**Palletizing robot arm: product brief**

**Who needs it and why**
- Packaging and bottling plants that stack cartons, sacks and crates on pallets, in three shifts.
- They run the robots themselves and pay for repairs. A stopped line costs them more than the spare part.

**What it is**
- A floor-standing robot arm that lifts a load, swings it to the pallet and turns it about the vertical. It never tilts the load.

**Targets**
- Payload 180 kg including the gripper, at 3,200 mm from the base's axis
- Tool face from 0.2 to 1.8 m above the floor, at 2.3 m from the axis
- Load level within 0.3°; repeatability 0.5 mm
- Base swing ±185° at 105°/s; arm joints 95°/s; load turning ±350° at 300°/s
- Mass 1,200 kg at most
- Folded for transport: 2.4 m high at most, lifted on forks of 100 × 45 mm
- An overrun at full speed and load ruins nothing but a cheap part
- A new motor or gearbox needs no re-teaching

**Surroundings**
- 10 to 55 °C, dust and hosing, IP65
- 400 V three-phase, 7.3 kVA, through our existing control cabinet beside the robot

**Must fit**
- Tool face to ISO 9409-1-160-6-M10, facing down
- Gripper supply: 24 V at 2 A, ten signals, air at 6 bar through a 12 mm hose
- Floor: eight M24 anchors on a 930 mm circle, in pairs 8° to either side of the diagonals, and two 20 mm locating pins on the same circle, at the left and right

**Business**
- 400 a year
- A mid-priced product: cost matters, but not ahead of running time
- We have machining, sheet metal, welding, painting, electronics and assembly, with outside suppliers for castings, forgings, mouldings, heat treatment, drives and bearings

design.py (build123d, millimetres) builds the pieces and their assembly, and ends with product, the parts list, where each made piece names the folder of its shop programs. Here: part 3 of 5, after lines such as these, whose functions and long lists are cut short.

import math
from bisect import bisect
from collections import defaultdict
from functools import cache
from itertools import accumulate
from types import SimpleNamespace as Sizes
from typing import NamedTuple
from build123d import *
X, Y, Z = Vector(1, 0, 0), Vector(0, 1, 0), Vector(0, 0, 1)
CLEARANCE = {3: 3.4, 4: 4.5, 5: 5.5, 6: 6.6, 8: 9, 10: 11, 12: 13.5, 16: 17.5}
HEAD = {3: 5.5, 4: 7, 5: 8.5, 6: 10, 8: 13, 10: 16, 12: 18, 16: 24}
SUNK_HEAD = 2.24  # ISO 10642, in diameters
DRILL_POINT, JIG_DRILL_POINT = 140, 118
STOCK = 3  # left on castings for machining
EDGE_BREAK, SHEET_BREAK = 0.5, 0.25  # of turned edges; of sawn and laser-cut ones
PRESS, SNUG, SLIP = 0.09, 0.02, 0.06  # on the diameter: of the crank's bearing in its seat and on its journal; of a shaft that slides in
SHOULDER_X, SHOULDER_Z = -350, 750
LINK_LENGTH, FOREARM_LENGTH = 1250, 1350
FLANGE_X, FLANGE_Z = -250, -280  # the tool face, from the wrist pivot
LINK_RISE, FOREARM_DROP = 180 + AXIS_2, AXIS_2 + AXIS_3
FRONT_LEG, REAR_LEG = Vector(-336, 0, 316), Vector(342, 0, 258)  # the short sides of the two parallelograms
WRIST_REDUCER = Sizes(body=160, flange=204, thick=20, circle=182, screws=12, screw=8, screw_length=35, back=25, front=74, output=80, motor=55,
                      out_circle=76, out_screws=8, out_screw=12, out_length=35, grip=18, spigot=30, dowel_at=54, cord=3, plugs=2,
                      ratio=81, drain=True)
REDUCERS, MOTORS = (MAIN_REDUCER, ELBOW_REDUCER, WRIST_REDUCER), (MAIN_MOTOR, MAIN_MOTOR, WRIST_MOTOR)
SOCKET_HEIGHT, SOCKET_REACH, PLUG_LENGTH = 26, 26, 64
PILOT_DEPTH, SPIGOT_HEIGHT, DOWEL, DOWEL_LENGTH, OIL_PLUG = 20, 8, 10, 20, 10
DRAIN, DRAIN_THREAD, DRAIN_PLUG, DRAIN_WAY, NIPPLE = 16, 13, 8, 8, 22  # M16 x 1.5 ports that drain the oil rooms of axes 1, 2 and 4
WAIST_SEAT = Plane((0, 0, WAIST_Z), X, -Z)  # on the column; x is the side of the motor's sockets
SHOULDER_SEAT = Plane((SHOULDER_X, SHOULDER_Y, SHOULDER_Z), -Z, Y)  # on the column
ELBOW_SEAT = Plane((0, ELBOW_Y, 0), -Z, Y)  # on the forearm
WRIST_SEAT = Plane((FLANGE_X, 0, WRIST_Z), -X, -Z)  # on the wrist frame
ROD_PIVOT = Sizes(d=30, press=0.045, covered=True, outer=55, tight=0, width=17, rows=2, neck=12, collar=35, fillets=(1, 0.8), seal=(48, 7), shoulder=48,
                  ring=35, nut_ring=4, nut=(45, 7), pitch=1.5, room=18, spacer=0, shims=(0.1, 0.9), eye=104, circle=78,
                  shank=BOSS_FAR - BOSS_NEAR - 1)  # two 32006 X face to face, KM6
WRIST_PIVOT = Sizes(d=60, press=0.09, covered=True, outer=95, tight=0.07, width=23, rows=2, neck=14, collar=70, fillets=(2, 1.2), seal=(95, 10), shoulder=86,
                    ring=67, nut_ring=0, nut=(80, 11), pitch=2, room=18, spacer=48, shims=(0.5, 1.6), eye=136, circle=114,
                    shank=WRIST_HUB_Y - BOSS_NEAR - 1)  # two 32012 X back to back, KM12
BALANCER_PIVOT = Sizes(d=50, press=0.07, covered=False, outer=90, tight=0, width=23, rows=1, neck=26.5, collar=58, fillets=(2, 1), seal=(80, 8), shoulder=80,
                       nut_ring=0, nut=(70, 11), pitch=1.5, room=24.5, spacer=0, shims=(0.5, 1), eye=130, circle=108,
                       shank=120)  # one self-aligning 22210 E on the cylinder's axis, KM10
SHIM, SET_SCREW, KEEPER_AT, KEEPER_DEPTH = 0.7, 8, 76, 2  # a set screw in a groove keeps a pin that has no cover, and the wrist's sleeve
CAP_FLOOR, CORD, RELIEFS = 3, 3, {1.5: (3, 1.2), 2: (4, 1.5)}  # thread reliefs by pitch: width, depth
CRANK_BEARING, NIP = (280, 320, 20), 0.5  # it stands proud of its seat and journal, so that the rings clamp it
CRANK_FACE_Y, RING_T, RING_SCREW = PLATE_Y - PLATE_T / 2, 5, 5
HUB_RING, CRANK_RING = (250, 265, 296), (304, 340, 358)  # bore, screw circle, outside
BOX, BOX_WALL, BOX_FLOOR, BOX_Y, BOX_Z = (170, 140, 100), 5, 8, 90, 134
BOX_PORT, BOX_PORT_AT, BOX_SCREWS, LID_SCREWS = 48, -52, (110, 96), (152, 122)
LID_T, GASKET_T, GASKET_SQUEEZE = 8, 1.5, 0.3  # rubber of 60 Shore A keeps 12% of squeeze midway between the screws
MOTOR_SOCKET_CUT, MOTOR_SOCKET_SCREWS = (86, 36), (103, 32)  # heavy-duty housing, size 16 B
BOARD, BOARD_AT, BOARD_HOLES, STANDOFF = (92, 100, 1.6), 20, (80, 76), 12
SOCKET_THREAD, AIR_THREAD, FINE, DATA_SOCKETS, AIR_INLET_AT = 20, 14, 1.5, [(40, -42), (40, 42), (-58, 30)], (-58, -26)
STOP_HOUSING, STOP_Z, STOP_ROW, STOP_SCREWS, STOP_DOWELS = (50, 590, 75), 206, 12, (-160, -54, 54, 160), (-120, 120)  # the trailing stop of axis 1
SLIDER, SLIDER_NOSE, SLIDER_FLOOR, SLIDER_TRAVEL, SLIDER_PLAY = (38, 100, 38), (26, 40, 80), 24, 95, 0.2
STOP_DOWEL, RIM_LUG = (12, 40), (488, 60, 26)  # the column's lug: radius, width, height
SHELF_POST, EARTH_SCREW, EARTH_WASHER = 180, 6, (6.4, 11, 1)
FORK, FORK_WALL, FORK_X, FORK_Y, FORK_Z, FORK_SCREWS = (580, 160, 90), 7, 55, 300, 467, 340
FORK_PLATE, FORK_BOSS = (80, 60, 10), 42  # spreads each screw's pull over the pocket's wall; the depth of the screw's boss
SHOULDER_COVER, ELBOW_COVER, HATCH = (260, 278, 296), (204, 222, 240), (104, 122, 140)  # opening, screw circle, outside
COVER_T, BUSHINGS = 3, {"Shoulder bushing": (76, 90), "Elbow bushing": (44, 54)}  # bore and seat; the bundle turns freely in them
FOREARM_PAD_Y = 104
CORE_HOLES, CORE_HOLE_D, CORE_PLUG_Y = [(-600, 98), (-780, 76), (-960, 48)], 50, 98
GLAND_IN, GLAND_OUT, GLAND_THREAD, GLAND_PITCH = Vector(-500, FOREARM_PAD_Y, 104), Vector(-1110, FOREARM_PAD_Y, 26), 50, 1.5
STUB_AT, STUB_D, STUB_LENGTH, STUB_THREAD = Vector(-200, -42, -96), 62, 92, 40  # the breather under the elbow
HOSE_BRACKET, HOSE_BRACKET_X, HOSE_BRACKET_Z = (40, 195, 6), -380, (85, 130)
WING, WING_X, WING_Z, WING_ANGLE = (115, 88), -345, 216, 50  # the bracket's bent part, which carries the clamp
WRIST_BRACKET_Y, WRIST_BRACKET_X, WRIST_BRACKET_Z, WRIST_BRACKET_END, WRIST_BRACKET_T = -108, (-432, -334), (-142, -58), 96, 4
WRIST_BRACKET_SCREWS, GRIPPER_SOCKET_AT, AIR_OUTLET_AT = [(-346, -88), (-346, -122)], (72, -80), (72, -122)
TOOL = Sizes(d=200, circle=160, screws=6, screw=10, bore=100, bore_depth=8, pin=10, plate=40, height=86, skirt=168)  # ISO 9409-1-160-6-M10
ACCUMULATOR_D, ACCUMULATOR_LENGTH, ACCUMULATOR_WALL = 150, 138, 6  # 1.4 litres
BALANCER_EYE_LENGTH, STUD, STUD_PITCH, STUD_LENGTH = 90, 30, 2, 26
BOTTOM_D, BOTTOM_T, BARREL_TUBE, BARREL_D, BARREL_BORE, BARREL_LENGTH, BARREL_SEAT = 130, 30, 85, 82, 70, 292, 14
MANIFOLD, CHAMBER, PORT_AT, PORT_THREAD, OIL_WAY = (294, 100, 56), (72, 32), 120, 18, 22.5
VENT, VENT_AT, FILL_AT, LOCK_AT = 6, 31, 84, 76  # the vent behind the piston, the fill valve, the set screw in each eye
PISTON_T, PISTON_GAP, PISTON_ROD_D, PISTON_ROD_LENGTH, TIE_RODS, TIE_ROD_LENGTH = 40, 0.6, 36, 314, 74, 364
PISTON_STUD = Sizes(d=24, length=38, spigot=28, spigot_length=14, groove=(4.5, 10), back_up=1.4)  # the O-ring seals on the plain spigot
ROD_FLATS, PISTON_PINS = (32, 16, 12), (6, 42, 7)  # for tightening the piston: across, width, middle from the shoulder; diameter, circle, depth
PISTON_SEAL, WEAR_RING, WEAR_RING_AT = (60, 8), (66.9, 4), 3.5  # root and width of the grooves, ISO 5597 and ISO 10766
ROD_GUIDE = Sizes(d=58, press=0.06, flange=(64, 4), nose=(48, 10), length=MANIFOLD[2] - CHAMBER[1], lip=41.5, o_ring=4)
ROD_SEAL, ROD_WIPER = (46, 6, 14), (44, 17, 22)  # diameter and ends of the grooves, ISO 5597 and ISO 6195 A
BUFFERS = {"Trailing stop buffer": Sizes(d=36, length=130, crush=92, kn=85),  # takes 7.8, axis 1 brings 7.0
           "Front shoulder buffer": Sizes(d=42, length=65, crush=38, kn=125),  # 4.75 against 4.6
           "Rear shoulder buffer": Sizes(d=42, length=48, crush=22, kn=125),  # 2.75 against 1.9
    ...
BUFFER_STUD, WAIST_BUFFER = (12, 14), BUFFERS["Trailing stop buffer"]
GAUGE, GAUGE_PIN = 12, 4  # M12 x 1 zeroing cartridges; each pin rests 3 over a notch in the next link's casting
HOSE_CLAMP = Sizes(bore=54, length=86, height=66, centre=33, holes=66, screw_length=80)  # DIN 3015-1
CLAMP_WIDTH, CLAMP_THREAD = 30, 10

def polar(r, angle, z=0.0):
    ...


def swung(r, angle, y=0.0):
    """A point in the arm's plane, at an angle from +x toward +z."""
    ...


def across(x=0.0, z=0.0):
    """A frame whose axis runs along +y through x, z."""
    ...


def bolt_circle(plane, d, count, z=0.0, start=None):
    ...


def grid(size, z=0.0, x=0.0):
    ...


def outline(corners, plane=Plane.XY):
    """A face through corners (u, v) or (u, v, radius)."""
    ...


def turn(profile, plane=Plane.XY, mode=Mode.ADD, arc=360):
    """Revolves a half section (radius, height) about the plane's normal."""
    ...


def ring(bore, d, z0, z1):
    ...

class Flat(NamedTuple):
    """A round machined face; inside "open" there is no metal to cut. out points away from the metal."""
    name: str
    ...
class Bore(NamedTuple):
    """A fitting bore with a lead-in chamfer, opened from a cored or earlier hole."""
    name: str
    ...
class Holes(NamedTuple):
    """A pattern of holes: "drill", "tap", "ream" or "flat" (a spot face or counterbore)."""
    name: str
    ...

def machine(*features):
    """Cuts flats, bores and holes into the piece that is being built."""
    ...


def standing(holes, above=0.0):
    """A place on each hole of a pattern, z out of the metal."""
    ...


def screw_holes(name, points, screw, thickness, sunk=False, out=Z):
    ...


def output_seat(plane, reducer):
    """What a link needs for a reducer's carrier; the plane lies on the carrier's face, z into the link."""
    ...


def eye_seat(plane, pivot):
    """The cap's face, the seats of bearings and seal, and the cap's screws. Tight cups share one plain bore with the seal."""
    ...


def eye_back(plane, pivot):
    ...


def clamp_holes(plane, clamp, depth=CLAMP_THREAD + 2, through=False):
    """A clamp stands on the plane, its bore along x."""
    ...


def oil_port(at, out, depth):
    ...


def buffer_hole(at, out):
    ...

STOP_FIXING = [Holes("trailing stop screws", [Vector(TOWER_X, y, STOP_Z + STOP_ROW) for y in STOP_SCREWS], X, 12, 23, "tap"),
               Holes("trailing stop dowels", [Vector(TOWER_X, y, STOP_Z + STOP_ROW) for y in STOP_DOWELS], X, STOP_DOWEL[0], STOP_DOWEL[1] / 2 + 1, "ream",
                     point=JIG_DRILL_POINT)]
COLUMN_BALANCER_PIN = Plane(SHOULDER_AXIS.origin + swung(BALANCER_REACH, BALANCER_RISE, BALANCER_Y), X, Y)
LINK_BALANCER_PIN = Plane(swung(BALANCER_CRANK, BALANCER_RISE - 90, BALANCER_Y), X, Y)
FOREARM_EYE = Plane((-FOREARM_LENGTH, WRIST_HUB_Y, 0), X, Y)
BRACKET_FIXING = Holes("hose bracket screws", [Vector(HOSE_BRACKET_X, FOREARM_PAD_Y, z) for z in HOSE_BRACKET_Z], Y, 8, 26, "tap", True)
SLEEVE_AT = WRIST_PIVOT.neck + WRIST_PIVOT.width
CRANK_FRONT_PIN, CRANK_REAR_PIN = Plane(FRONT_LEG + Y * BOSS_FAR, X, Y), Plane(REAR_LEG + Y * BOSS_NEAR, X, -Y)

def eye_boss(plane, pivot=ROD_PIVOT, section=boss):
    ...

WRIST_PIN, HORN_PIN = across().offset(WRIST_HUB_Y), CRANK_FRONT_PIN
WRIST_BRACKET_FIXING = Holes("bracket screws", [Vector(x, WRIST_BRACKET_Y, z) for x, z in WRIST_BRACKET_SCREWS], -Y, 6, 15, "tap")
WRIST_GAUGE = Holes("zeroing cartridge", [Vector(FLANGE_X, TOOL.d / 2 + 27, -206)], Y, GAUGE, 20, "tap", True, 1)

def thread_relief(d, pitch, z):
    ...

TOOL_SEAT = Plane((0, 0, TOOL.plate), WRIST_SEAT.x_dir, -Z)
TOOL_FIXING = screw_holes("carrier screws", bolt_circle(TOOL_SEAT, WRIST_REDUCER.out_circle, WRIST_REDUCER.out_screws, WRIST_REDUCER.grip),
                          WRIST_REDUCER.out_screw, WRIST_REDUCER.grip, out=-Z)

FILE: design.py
TOOL_RECESS = TOOL.plate - WRIST_REDUCER.grip  # for the heads of the carrier's screws
TOOL_FACE = [TOOL_FIXING, Holes("gripper screws", bolt_circle(Plane.XY, TOOL.circle, TOOL.screws), -Z, TOOL.screw, 16, "tap", sink=TOOL.screw + 1),
             Holes("gripper pin", bolt_circle(Plane.XY, TOOL.circle, 1, start=0), -Z, TOOL.pin, 12, "ream", sink=TOOL.pin + 1, point=JIG_DRILL_POINT)]
TOOL_DOWEL = output_seat(TOOL_SEAT, WRIST_REDUCER)[-1]._replace(point=JIG_DRILL_POINT)
TOOL_GROOVE = ring(TOOL.d - 3, TOOL.d + 1, 18, 22)  # sets the centring rim off from the skirt
TOOL_NOTCH = Holes("zeroing notch", [Vector(0, TOOL.d / 2, WRIST_GAUGE.points[0].Z - FLANGE_Z)], Y, 5, 1)


@cache
def make_tool_flange():
    r, bore, skirt, pilot, floor = TOOL.d / 2, TOOL.bore / 2, TOOL.skirt / 2, WRIST_REDUCER.spigot / 2, TOOL.plate
    with BuildPart() as part:
        turn([(bore + 1, 0), (r - 1, 0), (r, 1), (r, TOOL.height - 1), (r - 1, TOOL.height), (skirt + 1, TOOL.height), (skirt, TOOL.height - 1), (skirt, floor),
              (pilot + 1, floor), (pilot, floor - 1),
              (pilot, TOOL_RECESS), (bore - 2, TOOL_RECESS), (bore - 2, TOOL.bore_depth + EDGE_BREAK), (bore - 2 + EDGE_BREAK, TOOL.bore_depth),
              (bore, TOOL.bore_depth), (bore, 1)])
        turn(TOOL_GROOVE, mode=Mode.SUBTRACT)
        chamfer(part.edges(Select.LAST).filter_by(GeomType.CIRCLE).group_by(SortBy.RADIUS)[-1], EDGE_BREAK)
        machine(*TOOL_FACE, TOOL_DOWEL, TOOL_NOTCH)
    return part.part


# ================================================================ counterbalance: z runs from the rear pivot to the link arm
BALANCER_MIDDLE = BALANCER_PIVOT.neck + BALANCER_PIVOT.width / 2
EYE_STUD_HOLE = Holes("stud hole", [Vector(BALANCER_EYE_LENGTH, 0, BALANCER_MIDDLE)], X, STUD, STUD_LENGTH + 2, "tap", fine=STUD_PITCH, point=JIG_DRILL_POINT)
STUD_RELIEF, ROD_HALF = RELIEFS[STUD_PITCH][0], PISTON_ROD_LENGTH / 2
BOTTOM_RELIEF, ROD_EYE_RELIEF = (thread_relief(STUD, STUD_PITCH, z) for z in (-STUD_RELIEF, ROD_HALF))
ROD_PISTON_RELIEF = thread_relief(PISTON_STUD.d, STUD_PITCH, -ROD_HALF - PISTON_STUD.spigot_length - STUD_RELIEF)
ROD_GROOVE = ring(PISTON_STUD.spigot - 1.6 * CORD, PISTON_STUD.spigot + 1, *(-ROD_HALF - z for z in PISTON_STUD.groove))
ROD_FLAT_SEATS = [Plane((0, s * ROD_FLATS[0] / 2, ROD_HALF - ROD_FLATS[2]), Z, Y * s) for s in (1, -1)]
PISTON_HOLES = Holes("holes for a pin spanner", bolt_circle(Plane.XY, PISTON_PINS[1], 2), -Z, PISTON_PINS[0], PISTON_PINS[2], point=JIG_DRILL_POINT)

EYE_SHANK_END = Flat("end of the shank", EYE_STUD_HOLE.points[0], X, 60)
EYE_LOCK_HOLE = Holes("set screw", [Vector(LOCK_AT, 0, BALANCER_MIDDLE + 26)], Z, SET_SCREW, 27 - STUD / 2, "tap", True)
VENT_HOLE = Holes("vent", [X * VENT_AT], -Z, VENT, BOTTOM_T - BARREL_SEAT, "tap", True)
MANIFOLD_FRONT = [Holes("fill way", [Vector(FILL_AT, 0, MANIFOLD[2])], Z, 12 - FINE, MANIFOLD[2] - OIL_WAY - 2),
                  Holes("fill port", [Vector(FILL_AT, 0, MANIFOLD[2])], Z, 12, 12, "tap", fine=FINE)]
BOTTOM_HOLES = Holes("tie rods", grid((TIE_RODS, TIE_RODS), BOTTOM_T), Z, 12, BOTTOM_T, "tap", True)
MANIFOLD_BACK = [Bore("barrel seat", Vector(), -Z, BARREL_D, BARREL_SEAT),
                 Bore("oil chamber", Z * BARREL_SEAT, -Z, CHAMBER[0], CHAMBER[1] - BARREL_SEAT, lead=0),
                 Bore("rod guide seat", Z * CHAMBER[1], -Z, ROD_GUIDE.d, ROD_GUIDE.length, through=True),
                 screw_holes("tie rods", grid((TIE_RODS, TIE_RODS)), 12, MANIFOLD[2], out=-Z),
                 Holes("accumulator ports", bolt_circle(Plane.XY, 2 * PORT_AT, 2, start=0), -Z, PORT_THREAD, 18, "tap", fine=FINE)]
MANIFOLD_ENDS = [[Holes("oil way", [Vector(s * MANIFOLD[0] / 2, 0, OIL_WAY)], X * s, 12 - FINE, (MANIFOLD[0] - CHAMBER[0]) / 2 + 2),
                  Holes("end port", [Vector(s * MANIFOLD[0] / 2, 0, OIL_WAY)], X * s, 12, 12, "tap", fine=FINE)] for s in (1, -1)]
PISTON_SEAL_AT, WEAR_RINGS_AT = (PISTON_T - PISTON_SEAL[1]) / 2, (WEAR_RING_AT, PISTON_T - WEAR_RING_AT - WEAR_RING[1])
PISTON_GROOVES = [ring(root, BARREL_BORE, z, z + width) for (root, width), z in zip((PISTON_SEAL, WEAR_RING, WEAR_RING), (PISTON_SEAL_AT, *WEAR_RINGS_AT))]
GUIDE_GROOVES = [ring(PISTON_ROD_D - 1, *size) for size in (ROD_SEAL, ROD_WIPER)]


def groove(d, z, cord):
    """An O-ring's groove in a shaft: the ring is squeezed by a fifth."""
    return ring(d - 1.6 * cord, d + 1, z - (cord + 1) / 2, z + (cord + 1) / 2)


@cache
def counterbalance_eye_casting():
    with BuildPart() as part:
        turn([(0, 40), (26, 40), (25, BALANCER_EYE_LENGTH + 2), (0, BALANCER_EYE_LENGTH + STOCK)], Plane(Z * BALANCER_MIDDLE, Y, X))
        eye_boss(Plane.XY, BALANCER_PIVOT)
    return part.part


@cache
def make_counterbalance_eye():
    with BuildPart() as part:
        add(counterbalance_eye_casting())
        machine(*eye_seat(Plane.XY, BALANCER_PIVOT), eye_back(Plane.XY, BALANCER_PIVOT), EYE_SHANK_END, EYE_STUD_HOLE, EYE_LOCK_HOLE)
    return part.part


@cache
def make_cylinder_bottom():
    r, seat, floor = BOTTOM_D / 2, BARREL_D / 2, BOTTOM_T - BARREL_SEAT
    with BuildPart() as part:
        turn([(0, -STUD_LENGTH), (STUD / 2 - 2, -STUD_LENGTH), (STUD / 2, 2 - STUD_LENGTH), (STUD / 2, 0), (r - 1, 0), (r, 1), (r, BOTTOM_T - 1),
              (r - 1, BOTTOM_T), (seat + 1, BOTTOM_T), (seat, BOTTOM_T - 2), (seat, floor), (0, floor)])
        turn(BOTTOM_RELIEF, mode=Mode.SUBTRACT)
        machine(BOTTOM_HOLES, VENT_HOLE)
    return part.part


@cache
def make_cylinder_barrel():
    r, bore = (BARREL_D - SLIP) / 2, BARREL_BORE / 2
    with BuildPart() as part:
        turn([(bore + 1, 0), (r - 1, 0), (r, 1), (r, BARREL_LENGTH - 1), (r - 1, BARREL_LENGTH), (bore + 1, BARREL_LENGTH),
              (bore, BARREL_LENGTH - 3), (bore, 3)])
        turn(ring(BARREL_BORE, BARREL_TUBE, BARREL_SEAT + 2, BARREL_LENGTH - BARREL_SEAT - 2))
        for z in (BARREL_SEAT / 2, BARREL_LENGTH - BARREL_SEAT / 2):
            turn(groove(BARREL_D, z, CORD), mode=Mode.SUBTRACT)
    return part.part


@cache
def make_manifold():
    with BuildPart() as part:
        with BuildSketch():
            RectangleRounded(*MANIFOLD[:2], 25)
        extrude(amount=MANIFOLD[2])
        machine(*MANIFOLD_BACK, *MANIFOLD_FRONT, *MANIFOLD_ENDS[0], *MANIFOLD_ENDS[1])
    return part.part


@cache
def make_piston():
    r, seat, floor = (BARREL_BORE - PISTON_GAP) / 2, PISTON_STUD.spigot / 2, PISTON_T - PISTON_STUD.spigot_length - 2
    with BuildPart() as part:
        turn([(PISTON_STUD.d / 2, 0), (r - 0.5, 0), (r, 0.5), (r, PISTON_T - 0.5), (r - 0.5, PISTON_T), (seat + 0.7, PISTON_T), (seat, PISTON_T - 2.5),
              (seat, floor), (PISTON_STUD.d / 2, floor)])
        for section_of_groove in PISTON_GROOVES:
            turn(section_of_groove, mode=Mode.SUBTRACT)
        machine(PISTON_HOLES)
    return part.part


@cache
def make_rod_guide():
    """A bronze bush that runs in the oil, with seal and wiper outside it. The pressure holds its flange on the chamber's floor, which is z = 0."""
    (flange, thick), (nose, long), end = ROD_GUIDE.flange, ROD_GUIDE.nose, ROD_GUIDE.length
    r, bore, lip = (ROD_GUIDE.d + ROD_GUIDE.press) / 2, PISTON_ROD_D / 2, ROD_GUIDE.lip / 2
    with BuildPart() as part:
        turn([(bore + 1, -long), (nose / 2, -long), (nose / 2, -thick), (flange / 2, -thick), (flange / 2, 0), (r, 0), (r, end - 2), (r - 0.7, end),
              (lip, end), (lip, ROD_WIPER[1]), (bore, ROD_WIPER[1]), (bore, 1 - long)])
        for section_of_groove in (*GUIDE_GROOVES, groove(ROD_GUIDE.d, ROD_GUIDE.o_ring, CORD)):
            turn(section_of_groove, mode=Mode.SUBTRACT)
    return part.part


@cache
def make_piston_rod():
    r, spigot, stud = (PISTON_ROD_D - SLIP) / 2, (PISTON_STUD.spigot - SLIP) / 2, PISTON_STUD.d / 2
    back, step, end = -ROD_HALF - PISTON_STUD.length, -ROD_HALF - PISTON_STUD.spigot_length, ROD_HALF + STUD_LENGTH
    with BuildPart() as part:
        turn([(0, back), (stud - 2, back), (stud, back + 2), (stud, step), (spigot - 0.5, step), (spigot, step + 1), (spigot, -ROD_HALF), (r - 0.7, -ROD_HALF),
              (r, 2 - ROD_HALF), (r, ROD_HALF - 2), (r - 0.7, ROD_HALF), (STUD / 2, ROD_HALF), (STUD / 2, end - 2), (STUD / 2 - 2, end), (0, end)])
        for section_of_groove in (ROD_EYE_RELIEF, ROD_PISTON_RELIEF, ROD_GROOVE):
            turn(section_of_groove, mode=Mode.SUBTRACT)
        with BuildSketch(*ROD_FLAT_SEATS):  # they stay outside the wiper over the whole stroke
            Rectangle(ROD_FLATS[1], PISTON_ROD_D)
        extrude(amount=STOCK, mode=Mode.SUBTRACT)
    return part.part


# ================================================================ stops
SLIDER_HOLES = [buffer_hole(Vector(SLIDER[0] / 2, s * SLIDER[1] / 2, SLIDER[2] / 2), Y * s) for s in (-1, 1)]
STOP_HOUSING_HOLES = [screw_holes("screw holes", [Vector(STOP_HOUSING[0], y, STOP_ROW) for y in STOP_SCREWS], 12, STOP_HOUSING[0], out=X),
                      STOP_FIXING[1]._replace(points=[Vector(0, y, STOP_ROW) for y in STOP_DOWELS], out=-X)]
TRACK_LENGTH, TRACK_RADIUS = 2 * (SLIDER_TRAVEL + WAIST_BUFFER.length) + SLIDER[1], 10.5
NOSE_SLOT = 2 * (SLIDER_TRAVEL + WAIST_BUFFER.crush + SLIDER_NOSE[1])


@cache
def make_trailing_stop():
    with BuildPart() as part:
        half = [(SLIDER[1] / 2, 0), (SLIDER[1] / 2, SLIDER[2]), (SLIDER_NOSE[1] / 2, SLIDER[2], TRACK_RADIUS), (SLIDER_NOSE[1] / 2, SLIDER_NOSE[2])]
        extrude(outline([*half, *((-y, *rest) for y, *rest in reversed(half))], Plane.YZ), SLIDER_NOSE[0], dir=X)
        Box(*SLIDER, align=(Align.MIN, Align.CENTER, Align.MIN))
        machine(*SLIDER_HOLES)
    return part.part


@cache
def make_trailing_stop_housing():
    with BuildPart() as part:
        Box(*STOP_HOUSING, align=(Align.MIN, Align.CENTER, Align.MIN))
        chamfer(part.edges().filter_by(Plane.XZ), SHEET_BREAK)
        with BuildSketch(Plane.YZ):
            with Locations((0, SLIDER_FLOOR + SLIDER[2] / 2)):
                RectangleRounded(TRACK_LENGTH, SLIDER[2] + SLIDER_PLAY, TRACK_RADIUS)
        extrude(amount=SLIDER[0] + SLIDER_PLAY, mode=Mode.SUBTRACT)
        with BuildSketch(Plane.YZ):
            with Locations((0, STOP_HOUSING[2])):
                Rectangle(NOSE_SLOT, STOP_HOUSING[2])
        extrude(amount=SLIDER_NOSE[0] + SLIDER_PLAY, mode=Mode.SUBTRACT)
        machine(*STOP_HOUSING_HOLES)
    return part.part


# ================================================================ boxes, covers and brackets
LID_POINTS = [*grid(LID_SCREWS), *(Y * s * LID_SCREWS[1] / 2 for s in (1, -1))]
BOX_TOP = [Holes("lid screws", [p + Z * BOX[2] for p in LID_POINTS], Z, 5, 13, "tap")]
BOX_BOTTOM = [Bore("cable port", X * BOX_PORT_AT, -Z, BOX_PORT, BOX_FLOOR, through=True), screw_holes("fixing holes", grid(BOX_SCREWS), 6, BOX_FLOOR, out=-Z),
              Holes("board spacers", grid(BOARD_HOLES, x=BOARD_AT), -Z, 4, BOX_FLOOR, "tap", True)]
LID_FIXING = screw_holes("lid screws", [p + Z * LID_T for p in LID_POINTS], 5, LID_T)
MOTOR_LID_HOLES = [Holes("socket screws", grid(MOTOR_SOCKET_SCREWS, LID_T), Z, 4, LID_T, "tap", True), LID_FIXING]
DATA_LID_HOLES = [Holes("round sockets", [Vector(*p, LID_T) for p in DATA_SOCKETS], Z, SOCKET_THREAD, LID_T, "tap", True, FINE),
                  Holes("air coupling", [Vector(*AIR_INLET_AT, LID_T)], Z, AIR_THREAD, LID_T, "tap", True, FINE), LID_FIXING]
WRIST_BRACKET_HOLES = [Holes(name, [Vector(WRIST_BRACKET_X[0], *at)], -X, d, WRIST_BRACKET_T, "tap", True, FINE)
                       for name, at, d in (("round socket", GRIPPER_SOCKET_AT, SOCKET_THREAD), ("air coupling", AIR_OUTLET_AT, AIR_THREAD))]
WING_ROOT = Vector(WING_X, FOREARM_PAD_Y + HOSE_BRACKET[2], WING_Z)
ARM_CLAMP = Plane(WING_ROOT + polar(WING[0] - 20, WING_ANGLE), polar(-1, WING_ANGLE), polar(1, WING_ANGLE + 90))
HOSE_BRACKET_HOLES = clamp_holes(ARM_CLAMP, HOSE_CLAMP, HOSE_BRACKET[2], True)
FORK_HOLES = [Holes("access holes", [Vector(k * FORK_SCREWS / 2, FORK[1], 0) for k in (-1, 1)], Y, 25, FORK_WALL, through=True, sink=26),
              screw_holes("screw holes", [X * k * FORK_SCREWS / 2 for k in (-1, 1)], 16, FORK_WALL, out=-Y)]


def box_mouth():
    """The room inside the rim, less a boss for each screw of the lid."""
    with BuildSketch() as plan:
        Rectangle(BOX[0] - 2 * BOX_WALL, BOX[1] - 2 * BOX_WALL)
        with Locations(*grid(BOX)):
            RectangleRounded(32, 32, 7, mode=Mode.SUBTRACT)
        with GridLocations(0, BOX[1], 1, 2):
            RectangleRounded(16, 30, 7, mode=Mode.SUBTRACT)
    return plan.sketch


@cache
def junction_box_casting():
    top = Plane.XY.offset(BOX[2] + STOCK)
    with BuildPart() as part:
        with BuildSketch(top):
            RectangleRounded(*BOX[:2], 9)
        extrude(amount=-BOX[2] - 2 * STOCK, taper=1.2)
        extrude(top * box_mouth(), BOX_FLOOR - BOX[2] - STOCK, taper=1.2, mode=Mode.SUBTRACT)
    return part.part


@cache
def make_junction_box():
    with BuildPart() as part:
        add(junction_box_casting())
        Box(2 * BOX[0], 2 * BOX[1], BOX[2], align=(Align.CENTER, Align.CENTER, Align.MIN), mode=Mode.INTERSECT)
        machine(*BOX_TOP, *BOX_BOTTOM)
    return part.part


def lid_outline():
    with BuildSketch() as plan:
        RectangleRounded(*BOX[:2], 9)
    return plan.sketch


@cache
def make_box_gasket():
    with BuildPart() as part:
        extrude(lid_outline(), GASKET_T)
        extrude(box_mouth(), GASKET_T, mode=Mode.SUBTRACT)
        machine(LID_FIXING)
    return part.part


@cache
def make_wall_gasket():
    """Between a box and the base; it also shuts the tapped holes in the box's floor."""
    with BuildPart() as part:
        with BuildSketch():
            RectangleRounded(BOX[0] - 5, BOX[1] - 5, 7)
            with Locations(*grid(BOX_SCREWS)):
                Circle(CLEARANCE[6] / 2, mode=Mode.SUBTRACT)
            with Locations((BOX_PORT_AT, 0)):
                Circle(BOX_PORT / 2 + 2, mode=Mode.SUBTRACT)
        extrude(amount=GASKET_T)
    return part.part


@cache
def make_motor_box_lid():
    with BuildPart() as part:
        extrude(lid_outline(), LID_T)
        with BuildSketch():
            RectangleRounded(*MOTOR_SOCKET_CUT, 3)
        extrude(amount=LID_T, mode=Mode.SUBTRACT)
        machine(*MOTOR_LID_HOLES)
    return part.part


@cache
def make_data_box_lid():
    with BuildPart() as part:
        extrude(lid_outline(), LID_T)
        machine(*DATA_LID_HOLES)
    return part.part


def round_cover(size, hole=0):
    """With a hole for the cables it is made in halves, which close round their bushing."""
    with BuildPart() as part:
        with BuildSketch():
            Circle(size[2] / 2)
            with PolarLocations(size[1] / 2, 6, 30):
                Circle(CLEARANCE[6] / 2, mode=Mode.SUBTRACT)
            if hole:
                Circle(hole / 2, mode=Mode.SUBTRACT)
                split(bisect_by=Plane.ZX.offset(0.3))
        extrude(amount=COVER_T)
    return part.part


@cache
def make_shoulder_cover():
    return round_cover(SHOULDER_COVER, BUSHINGS["Shoulder bushing"][1])


@cache
def make_elbow_cover():
    return round_cover(ELBOW_COVER, BUSHINGS["Elbow bushing"][1])


@cache
def make_link_arm_hatch():
    return round_cover(HATCH)


def ring_holes(size):
    return screw_holes("screw holes", bolt_circle(Plane.XY, size[1], 8, RING_T), RING_SCREW, RING_T, True)


def clamp_ring(size):
    with BuildPart() as part:
        turn(ring(size[0], size[2], 0, RING_T))
        machine(ring_holes(size))
    return part.part


@cache
def make_hub_ring():
    return clamp_ring(HUB_RING)


@cache
def make_crank_ring():
    with BuildPart() as part:
        add(clamp_ring(CRANK_RING))
        chamfer(part.edges().sort_by(SortBy.LENGTH)[-4:], SHEET_BREAK)
    return part.part


@cache
def make_hose_bracket():
    width, height, t = HOSE_BRACKET
    edge, knee, tip = HOSE_BRACKET_X - width / 2, WING_ROOT + Vector(t * math.tan(math.radians(WING_ANGLE / 2)), -t), WING_ROOT + polar(WING[0], WING_ANGLE)
    back = tip + polar(t, WING_ANGLE - 90)
    with BuildPart() as part:
        top = Plane.XY.offset(WING_Z + WING[1] / 2)
        extrude(outline([(edge, knee.Y), (knee.X, knee.Y, 2 * t), (back.X, back.Y), (tip.X, tip.Y), (WING_X, WING_ROOT.Y, t), (edge, WING_ROOT.Y)], top),
                WING[1], dir=-Z)
        with Locations((edge, knee.Y, top.origin.Z)):
            Box(width, t, height, align=(Align.MIN, Align.MIN, Align.MAX))
        machine(screw_holes("screw holes", BRACKET_FIXING.points, 8, t, out=-Y), HOSE_BRACKET_HOLES)
    return part.part


@cache
def make_wrist_bracket():
    (front, rear), y, t = WRIST_BRACKET_X, WRIST_BRACKET_Y, WRIST_BRACKET_T
    with BuildPart() as part:
        corners = [(rear, y - t), (rear, y), (front + t, y, t), (front + t, WRIST_BRACKET_END), (front, WRIST_BRACKET_END), (front, y - t, 2 * t)]
        extrude(outline(corners, Plane.XY.offset(WRIST_BRACKET_Z[0])), WRIST_BRACKET_Z[1] - WRIST_BRACKET_Z[0], dir=Z)
        machine(screw_holes("screw holes", WRIST_BRACKET_FIXING.points, 6, t, out=Y), *WRIST_BRACKET_HOLES)
    return part.part


@cache
def make_fork_pocket():
    with BuildPart() as part:
        with BuildSketch(Plane.YZ):
            with Locations((FORK[1] / 2, 0)):
                RectangleRounded(*FORK[1:], 2 * FORK_WALL)
                RectangleRounded(FORK[1] - 2 * FORK_WALL, FORK[2] - 2 * FORK_WALL, FORK_WALL, mode=Mode.SUBTRACT)
        extrude(amount=FORK[0] / 2, both=True)
        chamfer(part.faces().filter_by(Axis.X).edges(), SHEET_BREAK)
        machine(*FORK_HOLES)
    return part.part


@cache
def make_fork_pocket_plate():
    with BuildPart() as part:
        with BuildSketch():
            RectangleRounded(*FORK_PLATE[:2], 8)
            Circle(CLEARANCE[16] / 2, mode=Mode.SUBTRACT)
        extrude(amount=FORK_PLATE[2])
    return part.part


@cache
def make_resolver_board():
    with BuildPart() as part:
        with BuildSketch():
            Rectangle(*BOARD[:2])
            with Locations(*grid(BOARD_HOLES)):
                Circle(4.3 / 2, mode=Mode.SUBTRACT)
        extrude(amount=BOARD[2])
    return part.part


# ================================================================ bought: servo motors
@cache
def make_ring(bore, d, z0, z1):
    """A bearing, seal or tube, to its catalogue sizes."""
    with BuildPart() as part:
        turn(ring(bore, d, z0, z1))
    return part.part


def motor_outline(motor):
    with BuildSketch() as plan:
        Rectangle(motor.square - 8, motor.square - 8)
        Circle(motor.circle / 2, mode=Mode.INTERSECT)
        with PolarLocations(motor.circle / 2, 4, 45):
            Circle(motor.notch / 2, mode=Mode.SUBTRACT)
    return plan.sketch


def motor_levels(motor):
    """The z of the stack's middle, and of the front of the brake and of the resolver."""
    brake = -motor.frame - motor.bearing[2]
    return -(motor.frame + motor.flange + 6) / 2, brake, brake - motor.brake[1] - 3


@cache
def make_motor_housing(index):
    motor = MOTORS[index]
    with BuildPart() as part:
        with BuildSketch():
            Rectangle(motor.square, motor.square)
            Circle(motor.corners / 2, mode=Mode.INTERSECT)
            with PolarLocations(motor.circle / 2, 4, 45):
                Circle(CLEARANCE[motor.screw] / 2, mode=Mode.SUBTRACT)
        extrude(amount=-motor.flange)
        extrude(motor_outline(motor), -motor.frame)
        turn([(0, 0), ((motor.spigot - SLIP) / 2, 0), ((motor.spigot - SLIP) / 2, 4), (motor.spigot / 2 - 1, 5), (0, 5)])
        bore, seat, front = motor.bearing[0] / 2 + 0.5, motor.bearing[1] / 2, -motor.flange - 6
        turn([(0, 5), (bore, 5), (bore, -2), (seat - 4, -2), (seat - 4, -3), (seat, -3), (seat, front), (motor.stator / 2, front),
              (motor.stator / 2, -motor.frame), (0, -motor.frame)], mode=Mode.SUBTRACT)
    return part.part


@cache
def make_motor_end_shield(index):
    motor = MOTORS[index]
    _, brake, resolver = motor_levels(motor)
    with BuildPart() as part:
        extrude(Plane.XY.offset(-motor.frame) * motor_outline(motor), -10)
        with BuildSketch(Plane.XY.offset(-motor.frame)):
            RegularPolygon(motor.octagon / 2, 8, major_radius=False, rotation=22.5)
        extrude(amount=motor.frame - motor.rear)
        cap = 0.33 * motor.octagon
        turn([(0, -motor.rear), (cap, -motor.rear), (cap, 8 - motor.length, 4), (18, 8 - motor.length), (18, -motor.length, 2), (0, -motor.length)])
        turn(ring(0, motor.bearing[1], brake, -motor.frame), mode=Mode.SUBTRACT)
        turn(ring(0, motor.brake[0], brake - motor.brake[1], brake), mode=Mode.SUBTRACT)
        turn(ring(0, motor.resolver[0], resolver - motor.resolver[1] - 1, brake), mode=Mode.SUBTRACT)
    return part.part


@cache
def make_motor_stator(index):
    motor = MOTORS[index]
    middle = motor_levels(motor)[0]
    with BuildPart() as part:
        turn(ring(motor.rotor + 2, motor.stator, middle - motor.stack / 2, middle + motor.stack / 2))
        turn([(*corner, 5) for corner in ring(motor.rotor + 8, motor.stator - 8, middle - motor.stack / 2 - 12, middle + motor.stack / 2 + 12)])
    return part.part


@cache
def make_motor_rotor(index):
    motor = MOTORS[index]
    middle, brake, resolver = motor_levels(motor)
    with BuildPart() as part:
        turn([(0, motor.shaft_length), (motor.shaft / 2 - 1, motor.shaft_length), (motor.shaft / 2, motor.shaft_length - 1), (motor.shaft / 2, 8),
              (motor.bearing[0] / 2, 8), (motor.bearing[0] / 2, resolver + 4),
              (8, resolver + 4), (8, resolver - motor.resolver[1]), (0, resolver - motor.resolver[1])])
        turn(ring(0, motor.rotor, middle - motor.stack / 2, middle + motor.stack / 2))
        turn(ring(0, motor.bearing[0] + 7, -motor.frame, -3 - motor.bearing[2]))
        turn(ring(0, motor.brake[0] - 24, brake - 11, brake - 6))  # the brake's disc
        with Locations((motor.shaft / 2, 0, motor.shaft_length / 2 + 4)):
            Box(6, motor.key, motor.shaft_length - 16)  # key, DIN 6885
    return part.part


@cache
def make_motor_brake(index):
    motor = MOTORS[index]
    brake = motor_levels(motor)[1]
    with BuildPart() as part:
        turn(ring(motor.bearing[0] + 4, motor.brake[0], brake - motor.brake[1], brake - 1))
        turn(ring(0, motor.brake[0] - 20, brake - 11.2, brake - 5.8), mode=Mode.SUBTRACT)
    return part.part


def make_motor_resolver(index):
    motor = MOTORS[index]
    front = motor_levels(motor)[2]
    return make_ring(17, motor.resolver[0], front - motor.resolver[1], front)


def make_motor_bearing(index):
    bore, d, width = MOTORS[index].bearing
    return make_ring(bore + SLIP, d, -width, 0)


@cache
def make_motor_socket():
    """An angled M23 socket that swivels; its mouth points along x."""
    with BuildPart() as part:
        turn([(0, 0), (12, 0), (12, SOCKET_HEIGHT + 13, 6), (0, SOCKET_HEIGHT + 13)])
        turn(ring(0, 23, 0, SOCKET_REACH), Plane(Z * SOCKET_HEIGHT, Y, X))
    return part.part


@cache
def make_motor_plug():
    with BuildPart() as part:
        turn([(11.5, -10), (14, -10), (14, 12), (12.5, 14), (12.5, 38), (10, 40), (10, PLUG_LENGTH, 2), (0, PLUG_LENGTH), (0, 0), (11.5, 0)])
    return part.part


@cache
def make_round_socket():
    with BuildPart() as part:
        turn([(0, -8), (SOCKET_THREAD / 2, -8), (SOCKET_THREAD / 2, 0), (11.5, 0), (11.5, 24), (10, 24), (10, 10), (0, 10)])
        extrude(hexagon(25, 0), 6)
    return part.part


@cache
def make_air_coupling():
    with BuildPart() as part:
        turn([(0, -8), (AIR_THREAD / 2, -8), (AIR_THREAD / 2, 10), (11, 10), (11, 28, 2), (0, 28)])
        extrude(hexagon(19, 0), 8)
        Hole(3)
    return part.part


@cache
def make_motor_cable_socket():
    with BuildPart() as part:
        with BuildSketch():
            RectangleRounded(MOTOR_SOCKET_SCREWS[0] + 12, MOTOR_SOCKET_SCREWS[1] + 13, 5)
            with Locations(*grid(MOTOR_SOCKET_SCREWS)):
                Circle(CLEARANCE[4] / 2, mode=Mode.SUBTRACT)
        extrude(amount=3)
        with BuildSketch():
            RectangleRounded(93, 43, 5)
        extrude(amount=29)
        with BuildSketch():
            RectangleRounded(MOTOR_SOCKET_CUT[0] - 2, MOTOR_SOCKET_CUT[1] - 2, 3)
        extrude(amount=-12)
        with BuildSketch(Plane.XY.offset(29)):
            RectangleRounded(85, 35, 3)
        extrude(amount=-14, mode=Mode.SUBTRACT)
    return part.part


# ================================================================ bought: cycloidal reducers, their teeth and pins not drawn
def gearing(reducer):
    d, width = reducer.body, round(0.16 * (reducer.back + reducer.front))
    start, end = 2 - reducer.back + width, reducer.front - 10 - width
    return Sizes(carrier=0.8 * d, bearing=0.92 * d, width=width, pins=0.86 * d, start=start, end=end, middle=(start + end) / 2, disc=0.32 * (end - start),
                 spur=0.24 * (end - start),
                 cranks=0.46 * d, journal=0.07 * d, cam=0.11 * d, pinion=0.085 * d, posts=0.62 * d, post=0.11 * d, throw=1.5)


@cache
def make_reducer_case(index):
    reducer = REDUCERS[index]
    g, r = gearing(reducer), (reducer.body - SLIP) / 2
    with BuildPart() as part:
        turn([(g.bearing / 2, -reducer.back), (r - 1, -reducer.back), (r, 2 - reducer.back), (r, 0), (reducer.flange / 2, 0),
              (reducer.flange / 2, reducer.thick), (r, reducer.thick), (r, reducer.front),
              (g.bearing / 2, reducer.front), (g.bearing / 2, g.end), (g.pins / 2, g.end), (g.pins / 2, g.start), (g.bearing / 2, g.start)])
        turn(groove(reducer.body, -PILOT_DEPTH / 2, reducer.cord), mode=Mode.SUBTRACT)
        machine(screw_holes("screw holes", bolt_circle(Plane.XY, reducer.circle, reducer.screws, reducer.thick), reducer.screw, reducer.thick))
    return part.part


def carrier_holes(reducer):
    return Holes("output screws", bolt_circle(Plane.XY, reducer.out_circle, reducer.out_screws, reducer.output), Z, reducer.out_screw,
                 reducer.out_length - reducer.grip + 4, "tap", True)


@cache
def make_reducer_carrier(index):
    reducer = REDUCERS[index]
    g, spigot, top = gearing(reducer), (reducer.spigot - SLIP) / 2, reducer.output + SPIGOT_HEIGHT
    with BuildPart() as part:
        turn([(0, g.end), (g.carrier / 2, g.end), (g.carrier / 2, reducer.output), (spigot, reducer.output), (spigot, top - 1), (spigot - 1, top), (0, top)])
        turn(ring(MOTORS[index].shaft + 20, g.carrier, g.start - g.width, g.start))
        for z in (g.start - g.width - 1.5, g.end + g.width):  # shoulders for the main bearings
            turn(ring(g.carrier - 20, (2 * g.carrier + g.bearing) / 3, z, z + 1.5))
        with Locations(*bolt_circle(Plane.XY, g.posts, 3, g.middle, 30)):
            Cylinder(g.post / 2, g.end - g.start)
        with Locations(*bolt_circle(Plane.XY, g.cranks, 3, g.middle, 90)):
            Cylinder(g.journal / 2, g.end - g.start + 16, mode=Mode.SUBTRACT)
        machine(carrier_holes(reducer), Holes("dowel", [Vector(reducer.dowel_at, 0, reducer.output)], Z, DOWEL, DOWEL_LENGTH / 2, "flat"))
        if reducer.drain:  # from behind the lip seal to the middle of the spigot
            way = reducer.front - 6 - DRAIN_WAY
            machine(*oil_port(Z * top, Z, top - way + DRAIN_WAY / 2))
            turn(ring(0, DRAIN_WAY, 0, g.carrier / 2), Plane(Z * way, z_dir=-X), Mode.SUBTRACT)
    return part.part


@cache
def make_cycloid_disc(index):
    g = gearing(REDUCERS[index])
    with BuildPart() as part:
        with BuildSketch(Plane((g.throw, 0, g.spur / 2 + 1))):
            Circle(g.pins / 2 - g.throw - 0.3)
            Circle(MOTORS[index].shaft / 2 + 11, mode=Mode.SUBTRACT)
            with PolarLocations(g.cranks / 2, 3, 90):
                Circle(g.cam / 2, mode=Mode.SUBTRACT)
            with PolarLocations(g.posts / 2, 3, 30):
                Circle(g.post / 2 + 2 * g.throw, mode=Mode.SUBTRACT)
        extrude(amount=g.disc)
    return part.part


@cache
def make_crankshaft(index):
    g = gearing(REDUCERS[index])
    with BuildPart() as part:
        Cylinder(g.journal / 2, g.end - g.start + 16)
        Cylinder((g.cranks - g.pinion) / 2 - 0.5, g.spur)
        with Locations(*((s * g.throw, 0, s * ((g.spur + g.disc) / 2 + 1)) for s in (-1, 1))):
            Cylinder(g.cam / 2, g.disc)
    return part.part


@cache
def make_input_gear(index):
    reducer, motor = REDUCERS[index], MOTORS[index]
    g, sleeve, floor = gearing(reducer), motor.shaft / 2 + 8.5, motor.shaft_length + 1
    end = reducer.motor + g.middle + g.spur / 2
    with BuildPart() as part:
        turn([(motor.shaft / 2, 8), (sleeve, 8), (sleeve, floor + 4), (g.pinion / 2, floor + 6), (g.pinion / 2, end), (0, end), (0, floor),
              (motor.shaft / 2, floor)])
        with Locations((motor.shaft / 2, 0, floor / 2)):
            Box(6.6, motor.key, floor, mode=Mode.SUBTRACT)
    return part.part


def make_main_bearing(index):
    g = gearing(REDUCERS[index])
    return make_ring(g.carrier + SLIP, g.bearing, 0, g.width)


def make_output_seal(index):
    g = gearing(REDUCERS[index])
    return make_ring(g.carrier, g.bearing, REDUCERS[index].front - 8, REDUCERS[index].front)


# ================================================================ bought: standard parts
def hexagon(across_flats, z):
    with BuildSketch(Plane.XY.offset(z)) as plan:
        RegularPolygon(across_flats / 2, 6, major_radius=False)
    return plan.sketch


@cache
def make_screw(standard, d, length):
    head, top, key = {"ISO4762": ([(d / 2, 0), (HEAD[d] / 2, 0), (HEAD[d] / 2, d, d / 10), (0, d)], d, 0.83 * d),
                      "ISO10642": ([(d / 2, (1 - SUNK_HEAD) * d / 2), (SUNK_HEAD * d / 2, 0), (0, 0)], 0, 0.62 * d),
                      "ISO7380": ([(d / 2, 0), (0.875 * d, 0), (0.75 * d, 0.55 * d, 0.4 * d), (0, 0.55 * d)], 0.55 * d, 0.62 * d)}[standard]
    with BuildPart() as part:
        turn([(0, -length), (d / 2 - 0.5, -length), (d / 2, 0.5 - length), *head])
        extrude(hexagon(key, top), -0.45 * d, mode=Mode.SUBTRACT)
    return part.part


@cache
def make_nut():
    with BuildPart() as part:
        extrude(hexagon(18, 0), 10.8)
        Hole(6)
    return part.part


@cache
def make_hexagon_spacer(d, key, length, stud, tapped):
    with BuildPart() as part:
        extrude(hexagon(key, 0), length)
        turn(ring(0, d, -stud, 0))
        turn(ring(0, d, length - tapped, length), mode=Mode.SUBTRACT)
    return part.part


@cache
def make_stop_dowel():
    with BuildPart() as part:
        turn(ring(0, STOP_DOWEL[0], 0, STOP_DOWEL[1]))
        chamfer(part.edges().filter_by(GeomType.CIRCLE), 1.2)
    return part.part


@cache
def make_dowel():
    """A diamond pin: its head is relieved along x, so that it clocks the joint and leaves the centring to the spigot."""
    with BuildPart() as part:
        turn(ring(0, DOWEL, 0, DOWEL_LENGTH))
        chamfer(part.edges().filter_by(GeomType.CIRCLE), 1)
        with BuildSketch(Plane.XY.offset(DOWEL_LENGTH / 2)):
            Circle(DOWEL)
            Polygon((0.35 * DOWEL, 0), (0, 0.8 * DOWEL), (-0.35 * DOWEL, 0), (0, -0.8 * DOWEL), mode=Mode.SUBTRACT)
        extrude(amount=DOWEL_LENGTH, mode=Mode.SUBTRACT)
        turn(ring(DOWEL - SLIP, 2 * DOWEL, DOWEL_LENGTH / 2, DOWEL_LENGTH), mode=Mode.SUBTRACT)
    return part.part


@cache
def make_o_ring(bore, cord):
    with BuildPart() as part:
        Torus((bore + cord) / 2, cord / 2)
    return part.part


def make_pivot_seal(pivot):
    return make_ring(pivot.collar, pivot.seal[0], 0, pivot.seal[1])


def shim_size(pivot):
    """It lies between the cones of bearings that stand back to back, and else under the cap."""
    return (pivot.d + 0.2, pivot.ring) if pivot.spacer else (pivot.shoulder, pivot.outer - 0.2)


def make_shim(pivot):
    return make_ring(*shim_size(pivot), 0, SHIM)


@cache
def make_lip_seal(bore, d, width):
    """A U-ring on its back; its lips stand toward the oil, and are drawn free."""
    inner, outer = bore / 2, d / 2
    with BuildPart() as part:
        turn([(inner, 0), (outer, 0), (outer + 0.5, width), (outer - 1.5, width), ((inner + outer) / 2, width / 2), (inner + 1.5, width), (inner - 0.5, width)])
    return part.part


@cache
def make_taper_ring(size, cup):
    """The cup of a tapered roller bearing, or its cone with the rollers, whose edges clear the pin's fillet."""
    pivot = {"Rod": ROD_PIVOT, "Large": WRIST_PIVOT}[size]
    r, width, edge = pivot.d / 2, pivot.width, pivot.fillets[1]
    small, large = (r + share * (pivot.outer / 2 - r) + 0.03 * cup for share in (0.55, 0.8))
    seat = [(pivot.outer / 2, width), (pivot.outer / 2, 0)] if cup else [(r + edge, width), (r, width - edge), (r, edge), (r + edge, 0)]
    with BuildPart() as part:
        turn([(small, 0), (large, width), *seat])
    return part.part


@cache
def make_spherical_ring(outer):
    """The outer ring of a spherical roller bearing, or its inner ring with the rollers."""
    pivot = BALANCER_PIVOT
    with BuildPart() as part:
        turn(ring(pivot.d, pivot.outer, 0, pivot.width))
        chamfer(part.edges().filter_by(GeomType.CIRCLE).group_by(SortBy.RADIUS)[0], pivot.fillets[1])
        with Locations((0, 0, pivot.width / 2)):
            Sphere(pivot.outer / 2 - 4 + 0.03 * outer, mode=Mode.SUBTRACT if outer else Mode.INTERSECT)
    return part.part


@cache
def make_crank_bearing_ring(outer):
    """The outer ring with its raceway, or the inner ring with the balls as one bead."""
    bore, d, width = CRANK_BEARING
    middle = (bore + d) / 2
    with BuildPart() as part:
        turn(ring(middle + 2, d, -width, 0) if outer else ring(bore, middle - 2, -width, 0))
        turn(ring(middle - 4, middle + 10 + SLIP * outer, -(width + 8 + SLIP * outer) / 2, -(width - 8 - SLIP * outer) / 2),
             mode=Mode.SUBTRACT if outer else Mode.ADD)
    return part.part


@cache
def make_locknut(d, outer, height):
    with BuildPart() as part:
        turn([(d / 2, 0), (d / 2 + 4, 0), (outer / 2, 2), (outer / 2, height), (d / 2, height)])
        with PolarLocations(outer / 2, 4):
            Box(4, 5, 3 * height, mode=Mode.SUBTRACT)
    return part.part


@cache
def make_screw_plug(d, head):
    with BuildPart() as part:
        turn(ring(0, d, -8, 0))
        turn(ring(0, head, 0, 3))
        extrude(hexagon(5, 3), -5, mode=Mode.SUBTRACT)
    return part.part

@cache
def make_zeroing_cartridge():
    with BuildPart() as part:
        turn([(0, -20 - GAUGE_PIN), (1.5, -18.5 - GAUGE_PIN), (1.5, -20), (GAUGE / 2, -20), (GAUGE / 2, 6), (7, 6), (7, 20, 3), (0, 20)])
        extrude(hexagon(15, 0), 6)
    return part.part


@cache
def make_buffer(name):
    r, length, (stud, deep) = BUFFERS[name].d / 2, BUFFERS[name].length, BUFFER_STUD
    with BuildPart() as part:
        turn([(0, -deep), (stud / 2, -deep), (stud / 2, 0), (r, 0), (r, length - 16), (r - 1, length - 15), (r, length - 14), (r, length, 0.6 * r), (0, length)])
        with GridLocations(2 * r, 0, 2, 1):  # spanner flats
            Box(4, 2 * r, 20, mode=Mode.SUBTRACT)
    return part.part


@cache
def make_drain_plug():
    with BuildPart() as part:
        turn(ring(0, DRAIN, -DRAIN_PLUG, 0))
        extrude(hexagon(DRAIN / 2, 0), -5, mode=Mode.SUBTRACT)
    return part.part


@cache
def make_hose_nipple():
    with BuildPart() as part:
        turn(ring(0, DRAIN, -DRAIN_PLUG, NIPPLE))
        extrude(hexagon(19, 3), 8)
        Hole(3)
    return part.part


@cache
def make_accumulator():
    r, top, wall = ACCUMULATOR_D / 2, 16 + ACCUMULATOR_LENGTH, ACCUMULATOR_WALL
    with BuildPart() as part:
        turn([(4, -12), (PORT_THREAD / 2, -12), (PORT_THREAD / 2, 0), (15, 0), (15, 16), (r, 16, 58), (r, top, 60), (11, top), (11, top + 18, 3), (0, top + 18),
              (0, top - wall), (r - wall, top - wall, 60 - wall), (r - wall, 16 + wall, 58 - wall), (4, 16 + wall)])
        extrude(hexagon(32, 0), 12)
        turn(ring(0, 8, -12, 22), mode=Mode.SUBTRACT)
    return part.part


@cache
def make_screw_in(d, thread, key, length):
    """A fill valve under its cap, or a vent filter."""
    with BuildPart() as part:
        turn([(0, -thread), (d / 2, -thread), (d / 2, 0), (key / 2 - 0.5, 0), (key / 2 - 0.5, length, 1.5), (0, length)])
        extrude(hexagon(key, 0), d / 2)
    return part.part


@cache
def make_set_screw(length):
    with BuildPart() as part:
        turn([(0, -length), (SET_SCREW / 2 - 0.6, -length), (SET_SCREW / 2, 0.6 - length), (SET_SCREW / 2, 0), (0, 0)])
        extrude(hexagon(SET_SCREW / 2, 0), -3, mode=Mode.SUBTRACT)
    return part.part


@cache
def make_pressure_gauge():
    with BuildPart() as part:
        turn(ring(0, 12, -10, 20))
        extrude(hexagon(14, 0), 10)
        turn([(0, -12), (25, -12, 3), (25, 14), (22, 14), (22, 12), (0, 12)], across(0, 40))
    return part.part


@cache
def make_clamp(bore, length, height, centre, holes, screw_length):
    with BuildPart() as part:
        with BuildSketch():
            RectangleRounded(CLAMP_WIDTH, length, 8)
            with GridLocations(0, holes, 1, 2):
                Circle(CLEARANCE[6] / 2, mode=Mode.SUBTRACT)
        extrude(amount=height)
        turn(ring(0, bore, -CLAMP_WIDTH, CLAMP_WIDTH), Plane(Z * centre, Y, X), Mode.SUBTRACT)
    return part.part


@cache
def make_gland(bore, d, length, thread):
    with BuildPart() as part:
        turn([(bore / 2 + 2, -thread), (GLAND_THREAD / 2, -thread), (GLAND_THREAD / 2, 0), (d / 2 - 2, 0), (d / 2 - 2, length, 5),
              (bore / 2, length), (bore / 2, 0)])
        extrude(hexagon(d - 3, 0), 10)
        turn(ring(0, bore, 0, length), mode=Mode.SUBTRACT)
    return part.part


@cache
def make_breather():
    with BuildPart() as part:
        turn([(10, -26), (STUB_THREAD / 2, -26), (STUB_THREAD / 2, 0), (STUB_D / 2 - 2, 0), (STUB_D / 2 - 2, STUB_LENGTH, 5),
              (0, STUB_LENGTH), (0, 0), (10, 0)])
        extrude(hexagon(STUB_D - 3, 0), 10)
    return part.part


@cache
def make_bushing(bore, seat):
    with BuildPart() as part:
        turn([(bore / 2, -5, 6), (seat / 2 + 5, -5, 1), (seat / 2 + 5, COVER_T + 5, 1), (bore / 2, COVER_T + 5, 6)])
        turn(ring(seat, seat + 12, 0, COVER_T), mode=Mode.SUBTRACT)
    return part.part


@cache
def make_core_plug():
    r = (CORE_HOLE_D + 0.09) / 2
    with BuildPart() as part:
        turn([(0, -10), (r, -10, 1), (r, 0), (r - 1.5, 0), (r - 1.5, -8.5), (0, -8.5)])
    return part.part


# ================================================================ where everything sits, and the order in which it goes together
SHOULDER = Vector(SHOULDER_X, 0, SHOULDER_Z)
ELBOW = SHOULDER + swung(LINK_LENGTH, LINK_RISE)
WRIST = ELBOW - swung(FOREARM_LENGTH, FOREARM_DROP)
HOME, LINK, FOREARM, CRANK, HAND = Location(), Pos(SHOULDER) * Rot(0, -LINK_RISE, 0), Pos(ELBOW) * Rot(0, -FOREARM_DROP, 0), Pos(ELBOW), Pos(WRIST)
REAR_ROD_PLACE = Pos(SHOULDER + REAR_LEG) * Rot(0, -LINK_RISE, 0)
WRIST_EYE = Plane(WRIST + HORN_PIN.origin, swung(1, FOREARM_DROP), Y).location
CRANK_EYE = Plane(ELBOW + CRANK_FRONT_PIN.origin, -swung(1, FOREARM_DROP), Y).location
SLEEVE = FOREARM * FOREARM_EYE.offset(SLEEVE_AT).location
WRIST_BEARINGS = SLEEVE * Rot(180, 0, 0), SLEEVE * Pos(0, 0, WRIST_PIVOT.spacer)  # inner and outer
BALANCER_SPAN = (LINK * LINK_BALANCER_PIN.location).position - COLUMN_BALANCER_PIN.origin
CYLINDER_EYE = Plane(COLUMN_BALANCER_PIN.origin, BALANCER_SPAN, Y).location
PISTON_EYE = Plane(COLUMN_BALANCER_PIN.origin + BALANCER_SPAN, -BALANCER_SPAN, Y).location
CYLINDER = Plane(COLUMN_BALANCER_PIN.origin + Y * BALANCER_MIDDLE, Y.cross(BALANCER_SPAN), BALANCER_SPAN).location
DRIVES = {"axis 1": Sizes(index=0, at=WAIST_SEAT.location, case="column", carrier="base", plugs=-1, sense=-1),
          "axis 2": Sizes(index=0, at=SHOULDER_SEAT.location, case="column", carrier="link arm", plugs=-1, sense=-1),
          "axis 3": Sizes(index=1, at=FOREARM * ELBOW_SEAT.location, case="forearm", carrier="link arm", plugs=1, sense=-1),
          "axis 4": Sizes(index=2, at=HAND * WRIST_SEAT.location, case="wrist", carrier="flange", plugs=1, sense=1)}
REDUCER_NAMES, MOTOR_NAMES = ("Main reducer", "Elbow reducer", "Wrist reducer"), ("Main motor", "Main motor", "Wrist motor")
SCREW_KINDS = {"ISO4762": "Cap screw", "ISO10642": "Countersunk screw", "ISO7380": "Button screw"}
BEARING_HALVES = {1: ("inner ring", "outer ring"), 2: ("cone", "cup")}
PLACES, BODIES, JOINS, SCREWS = defaultdict(list), defaultdict(list), [], {}


def normal(place):
    return Plane(place).z_dir


def fit(piece, body, *places):
    """Notes copies of a piece on a body, and gives their names."""
    names = [f"{piece}-{len(PLACES[piece]) + k + 1}" for k in range(len(places))]
    PLACES[piece] += places
    BODIES[body] += names
    return names


def last(piece):
    return f"{piece}-{len(PLACES[piece])}"


def put(names, way=None, travel=80, joined=None, by="press"):
    # bought seals and dowels come oversize for their press fit, and are drawn at their nominal size
    JOINS.extend([name, joined, by] for name in names if joined)
    return {"put": names, "from": way, "travel": travel} if way else {"put": names}


def group(name, steps, way, travel):
    return [{"group": name, "steps": steps}, put(["@" + name], way, travel)]


def screws(body, places, d, length, standard="ISO4762", travel=None, lock=True):
    name = f"{SCREW_KINDS[standard]} M{d}x{length}" + ", thread lock" * lock
    SCREWS[name] = standard, d, length
    return put(fit(name, body, *places), normal(places[0]), travel or length + 2)


def earth_screws(body, places, length):
    """Screws that carry the protective earth: bare threads, and toothed washers that bite into the metal."""
    return [put(fit("Earth lock washer", body, *places), normal(places[0]), 20),
            screws(body, [place * Pos(0, 0, EARTH_WASHER[2]) for place in places], EARTH_SCREW, length, lock=False)]


def onto(frame, holes, above=0.0):
    return [frame * place for place in standing(holes, above)]


def round_axis(frame, d, count, z, flip=False):
    return [frame * Pos(p) * Rot(180 * flip, 0, 0) for p in bolt_circle(Plane.XY, d, count, z)]


def reducer_steps(axis):
    drive = DRIVES[axis]
    reducer, name, at, out = REDUCERS[drive.index], REDUCER_NAMES[drive.index], drive.at, normal(drive.at)
    g = gearing(reducer)
    unit = [*fit(f"{name} case", drive.case, at), *fit(f"{name} carrier", drive.carrier, at),
            *fit(f"{name} input gear", f"{axis} rotor", at * Pos(0, 0, -reducer.motor)),
            *fit(f"{name} bearing", drive.case, at * Pos(0, 0, g.start - g.width), at * Pos(0, 0, g.end)), *fit(f"{name} lip seal", drive.case, at),
            *fit(f"{name} cycloid disc", drive.carrier, *(at * Pos(0, 0, g.middle) * Rot(0, a, 0) for a in (0, 180))),
            *fit(f"{name} crankshaft", drive.carrier, *(at * Pos(p) for p in bolt_circle(Plane.XY, g.cranks, 3, g.middle, 90)))]
    drive.gears = [unit[2], unit[1]]
    bench = [put(unit), {"put": fit(f"{name} O-ring", drive.case, at * Pos(0, 0, -PILOT_DEPTH / 2)), "in_place": "opened"},
             put(fit("Dowel", drive.carrier, at * Pos(reducer.dowel_at, 0, reducer.output - DOWEL_LENGTH / 2)), out, 20, unit[1])]
    if reducer.drain:
        bench.append(put(fit("Hose nipple" if drive.carrier == "base" else "Drain plug", drive.carrier, at * Pos(0, 0, reducer.output + SPIGOT_HEIGHT)), out, 20))
    return [*group(f"{axis} reducer", bench, out, reducer.motor + 40),
            screws(drive.case, round_axis(at, reducer.circle, reducer.screws, reducer.thick), reducer.screw, reducer.screw_length)]
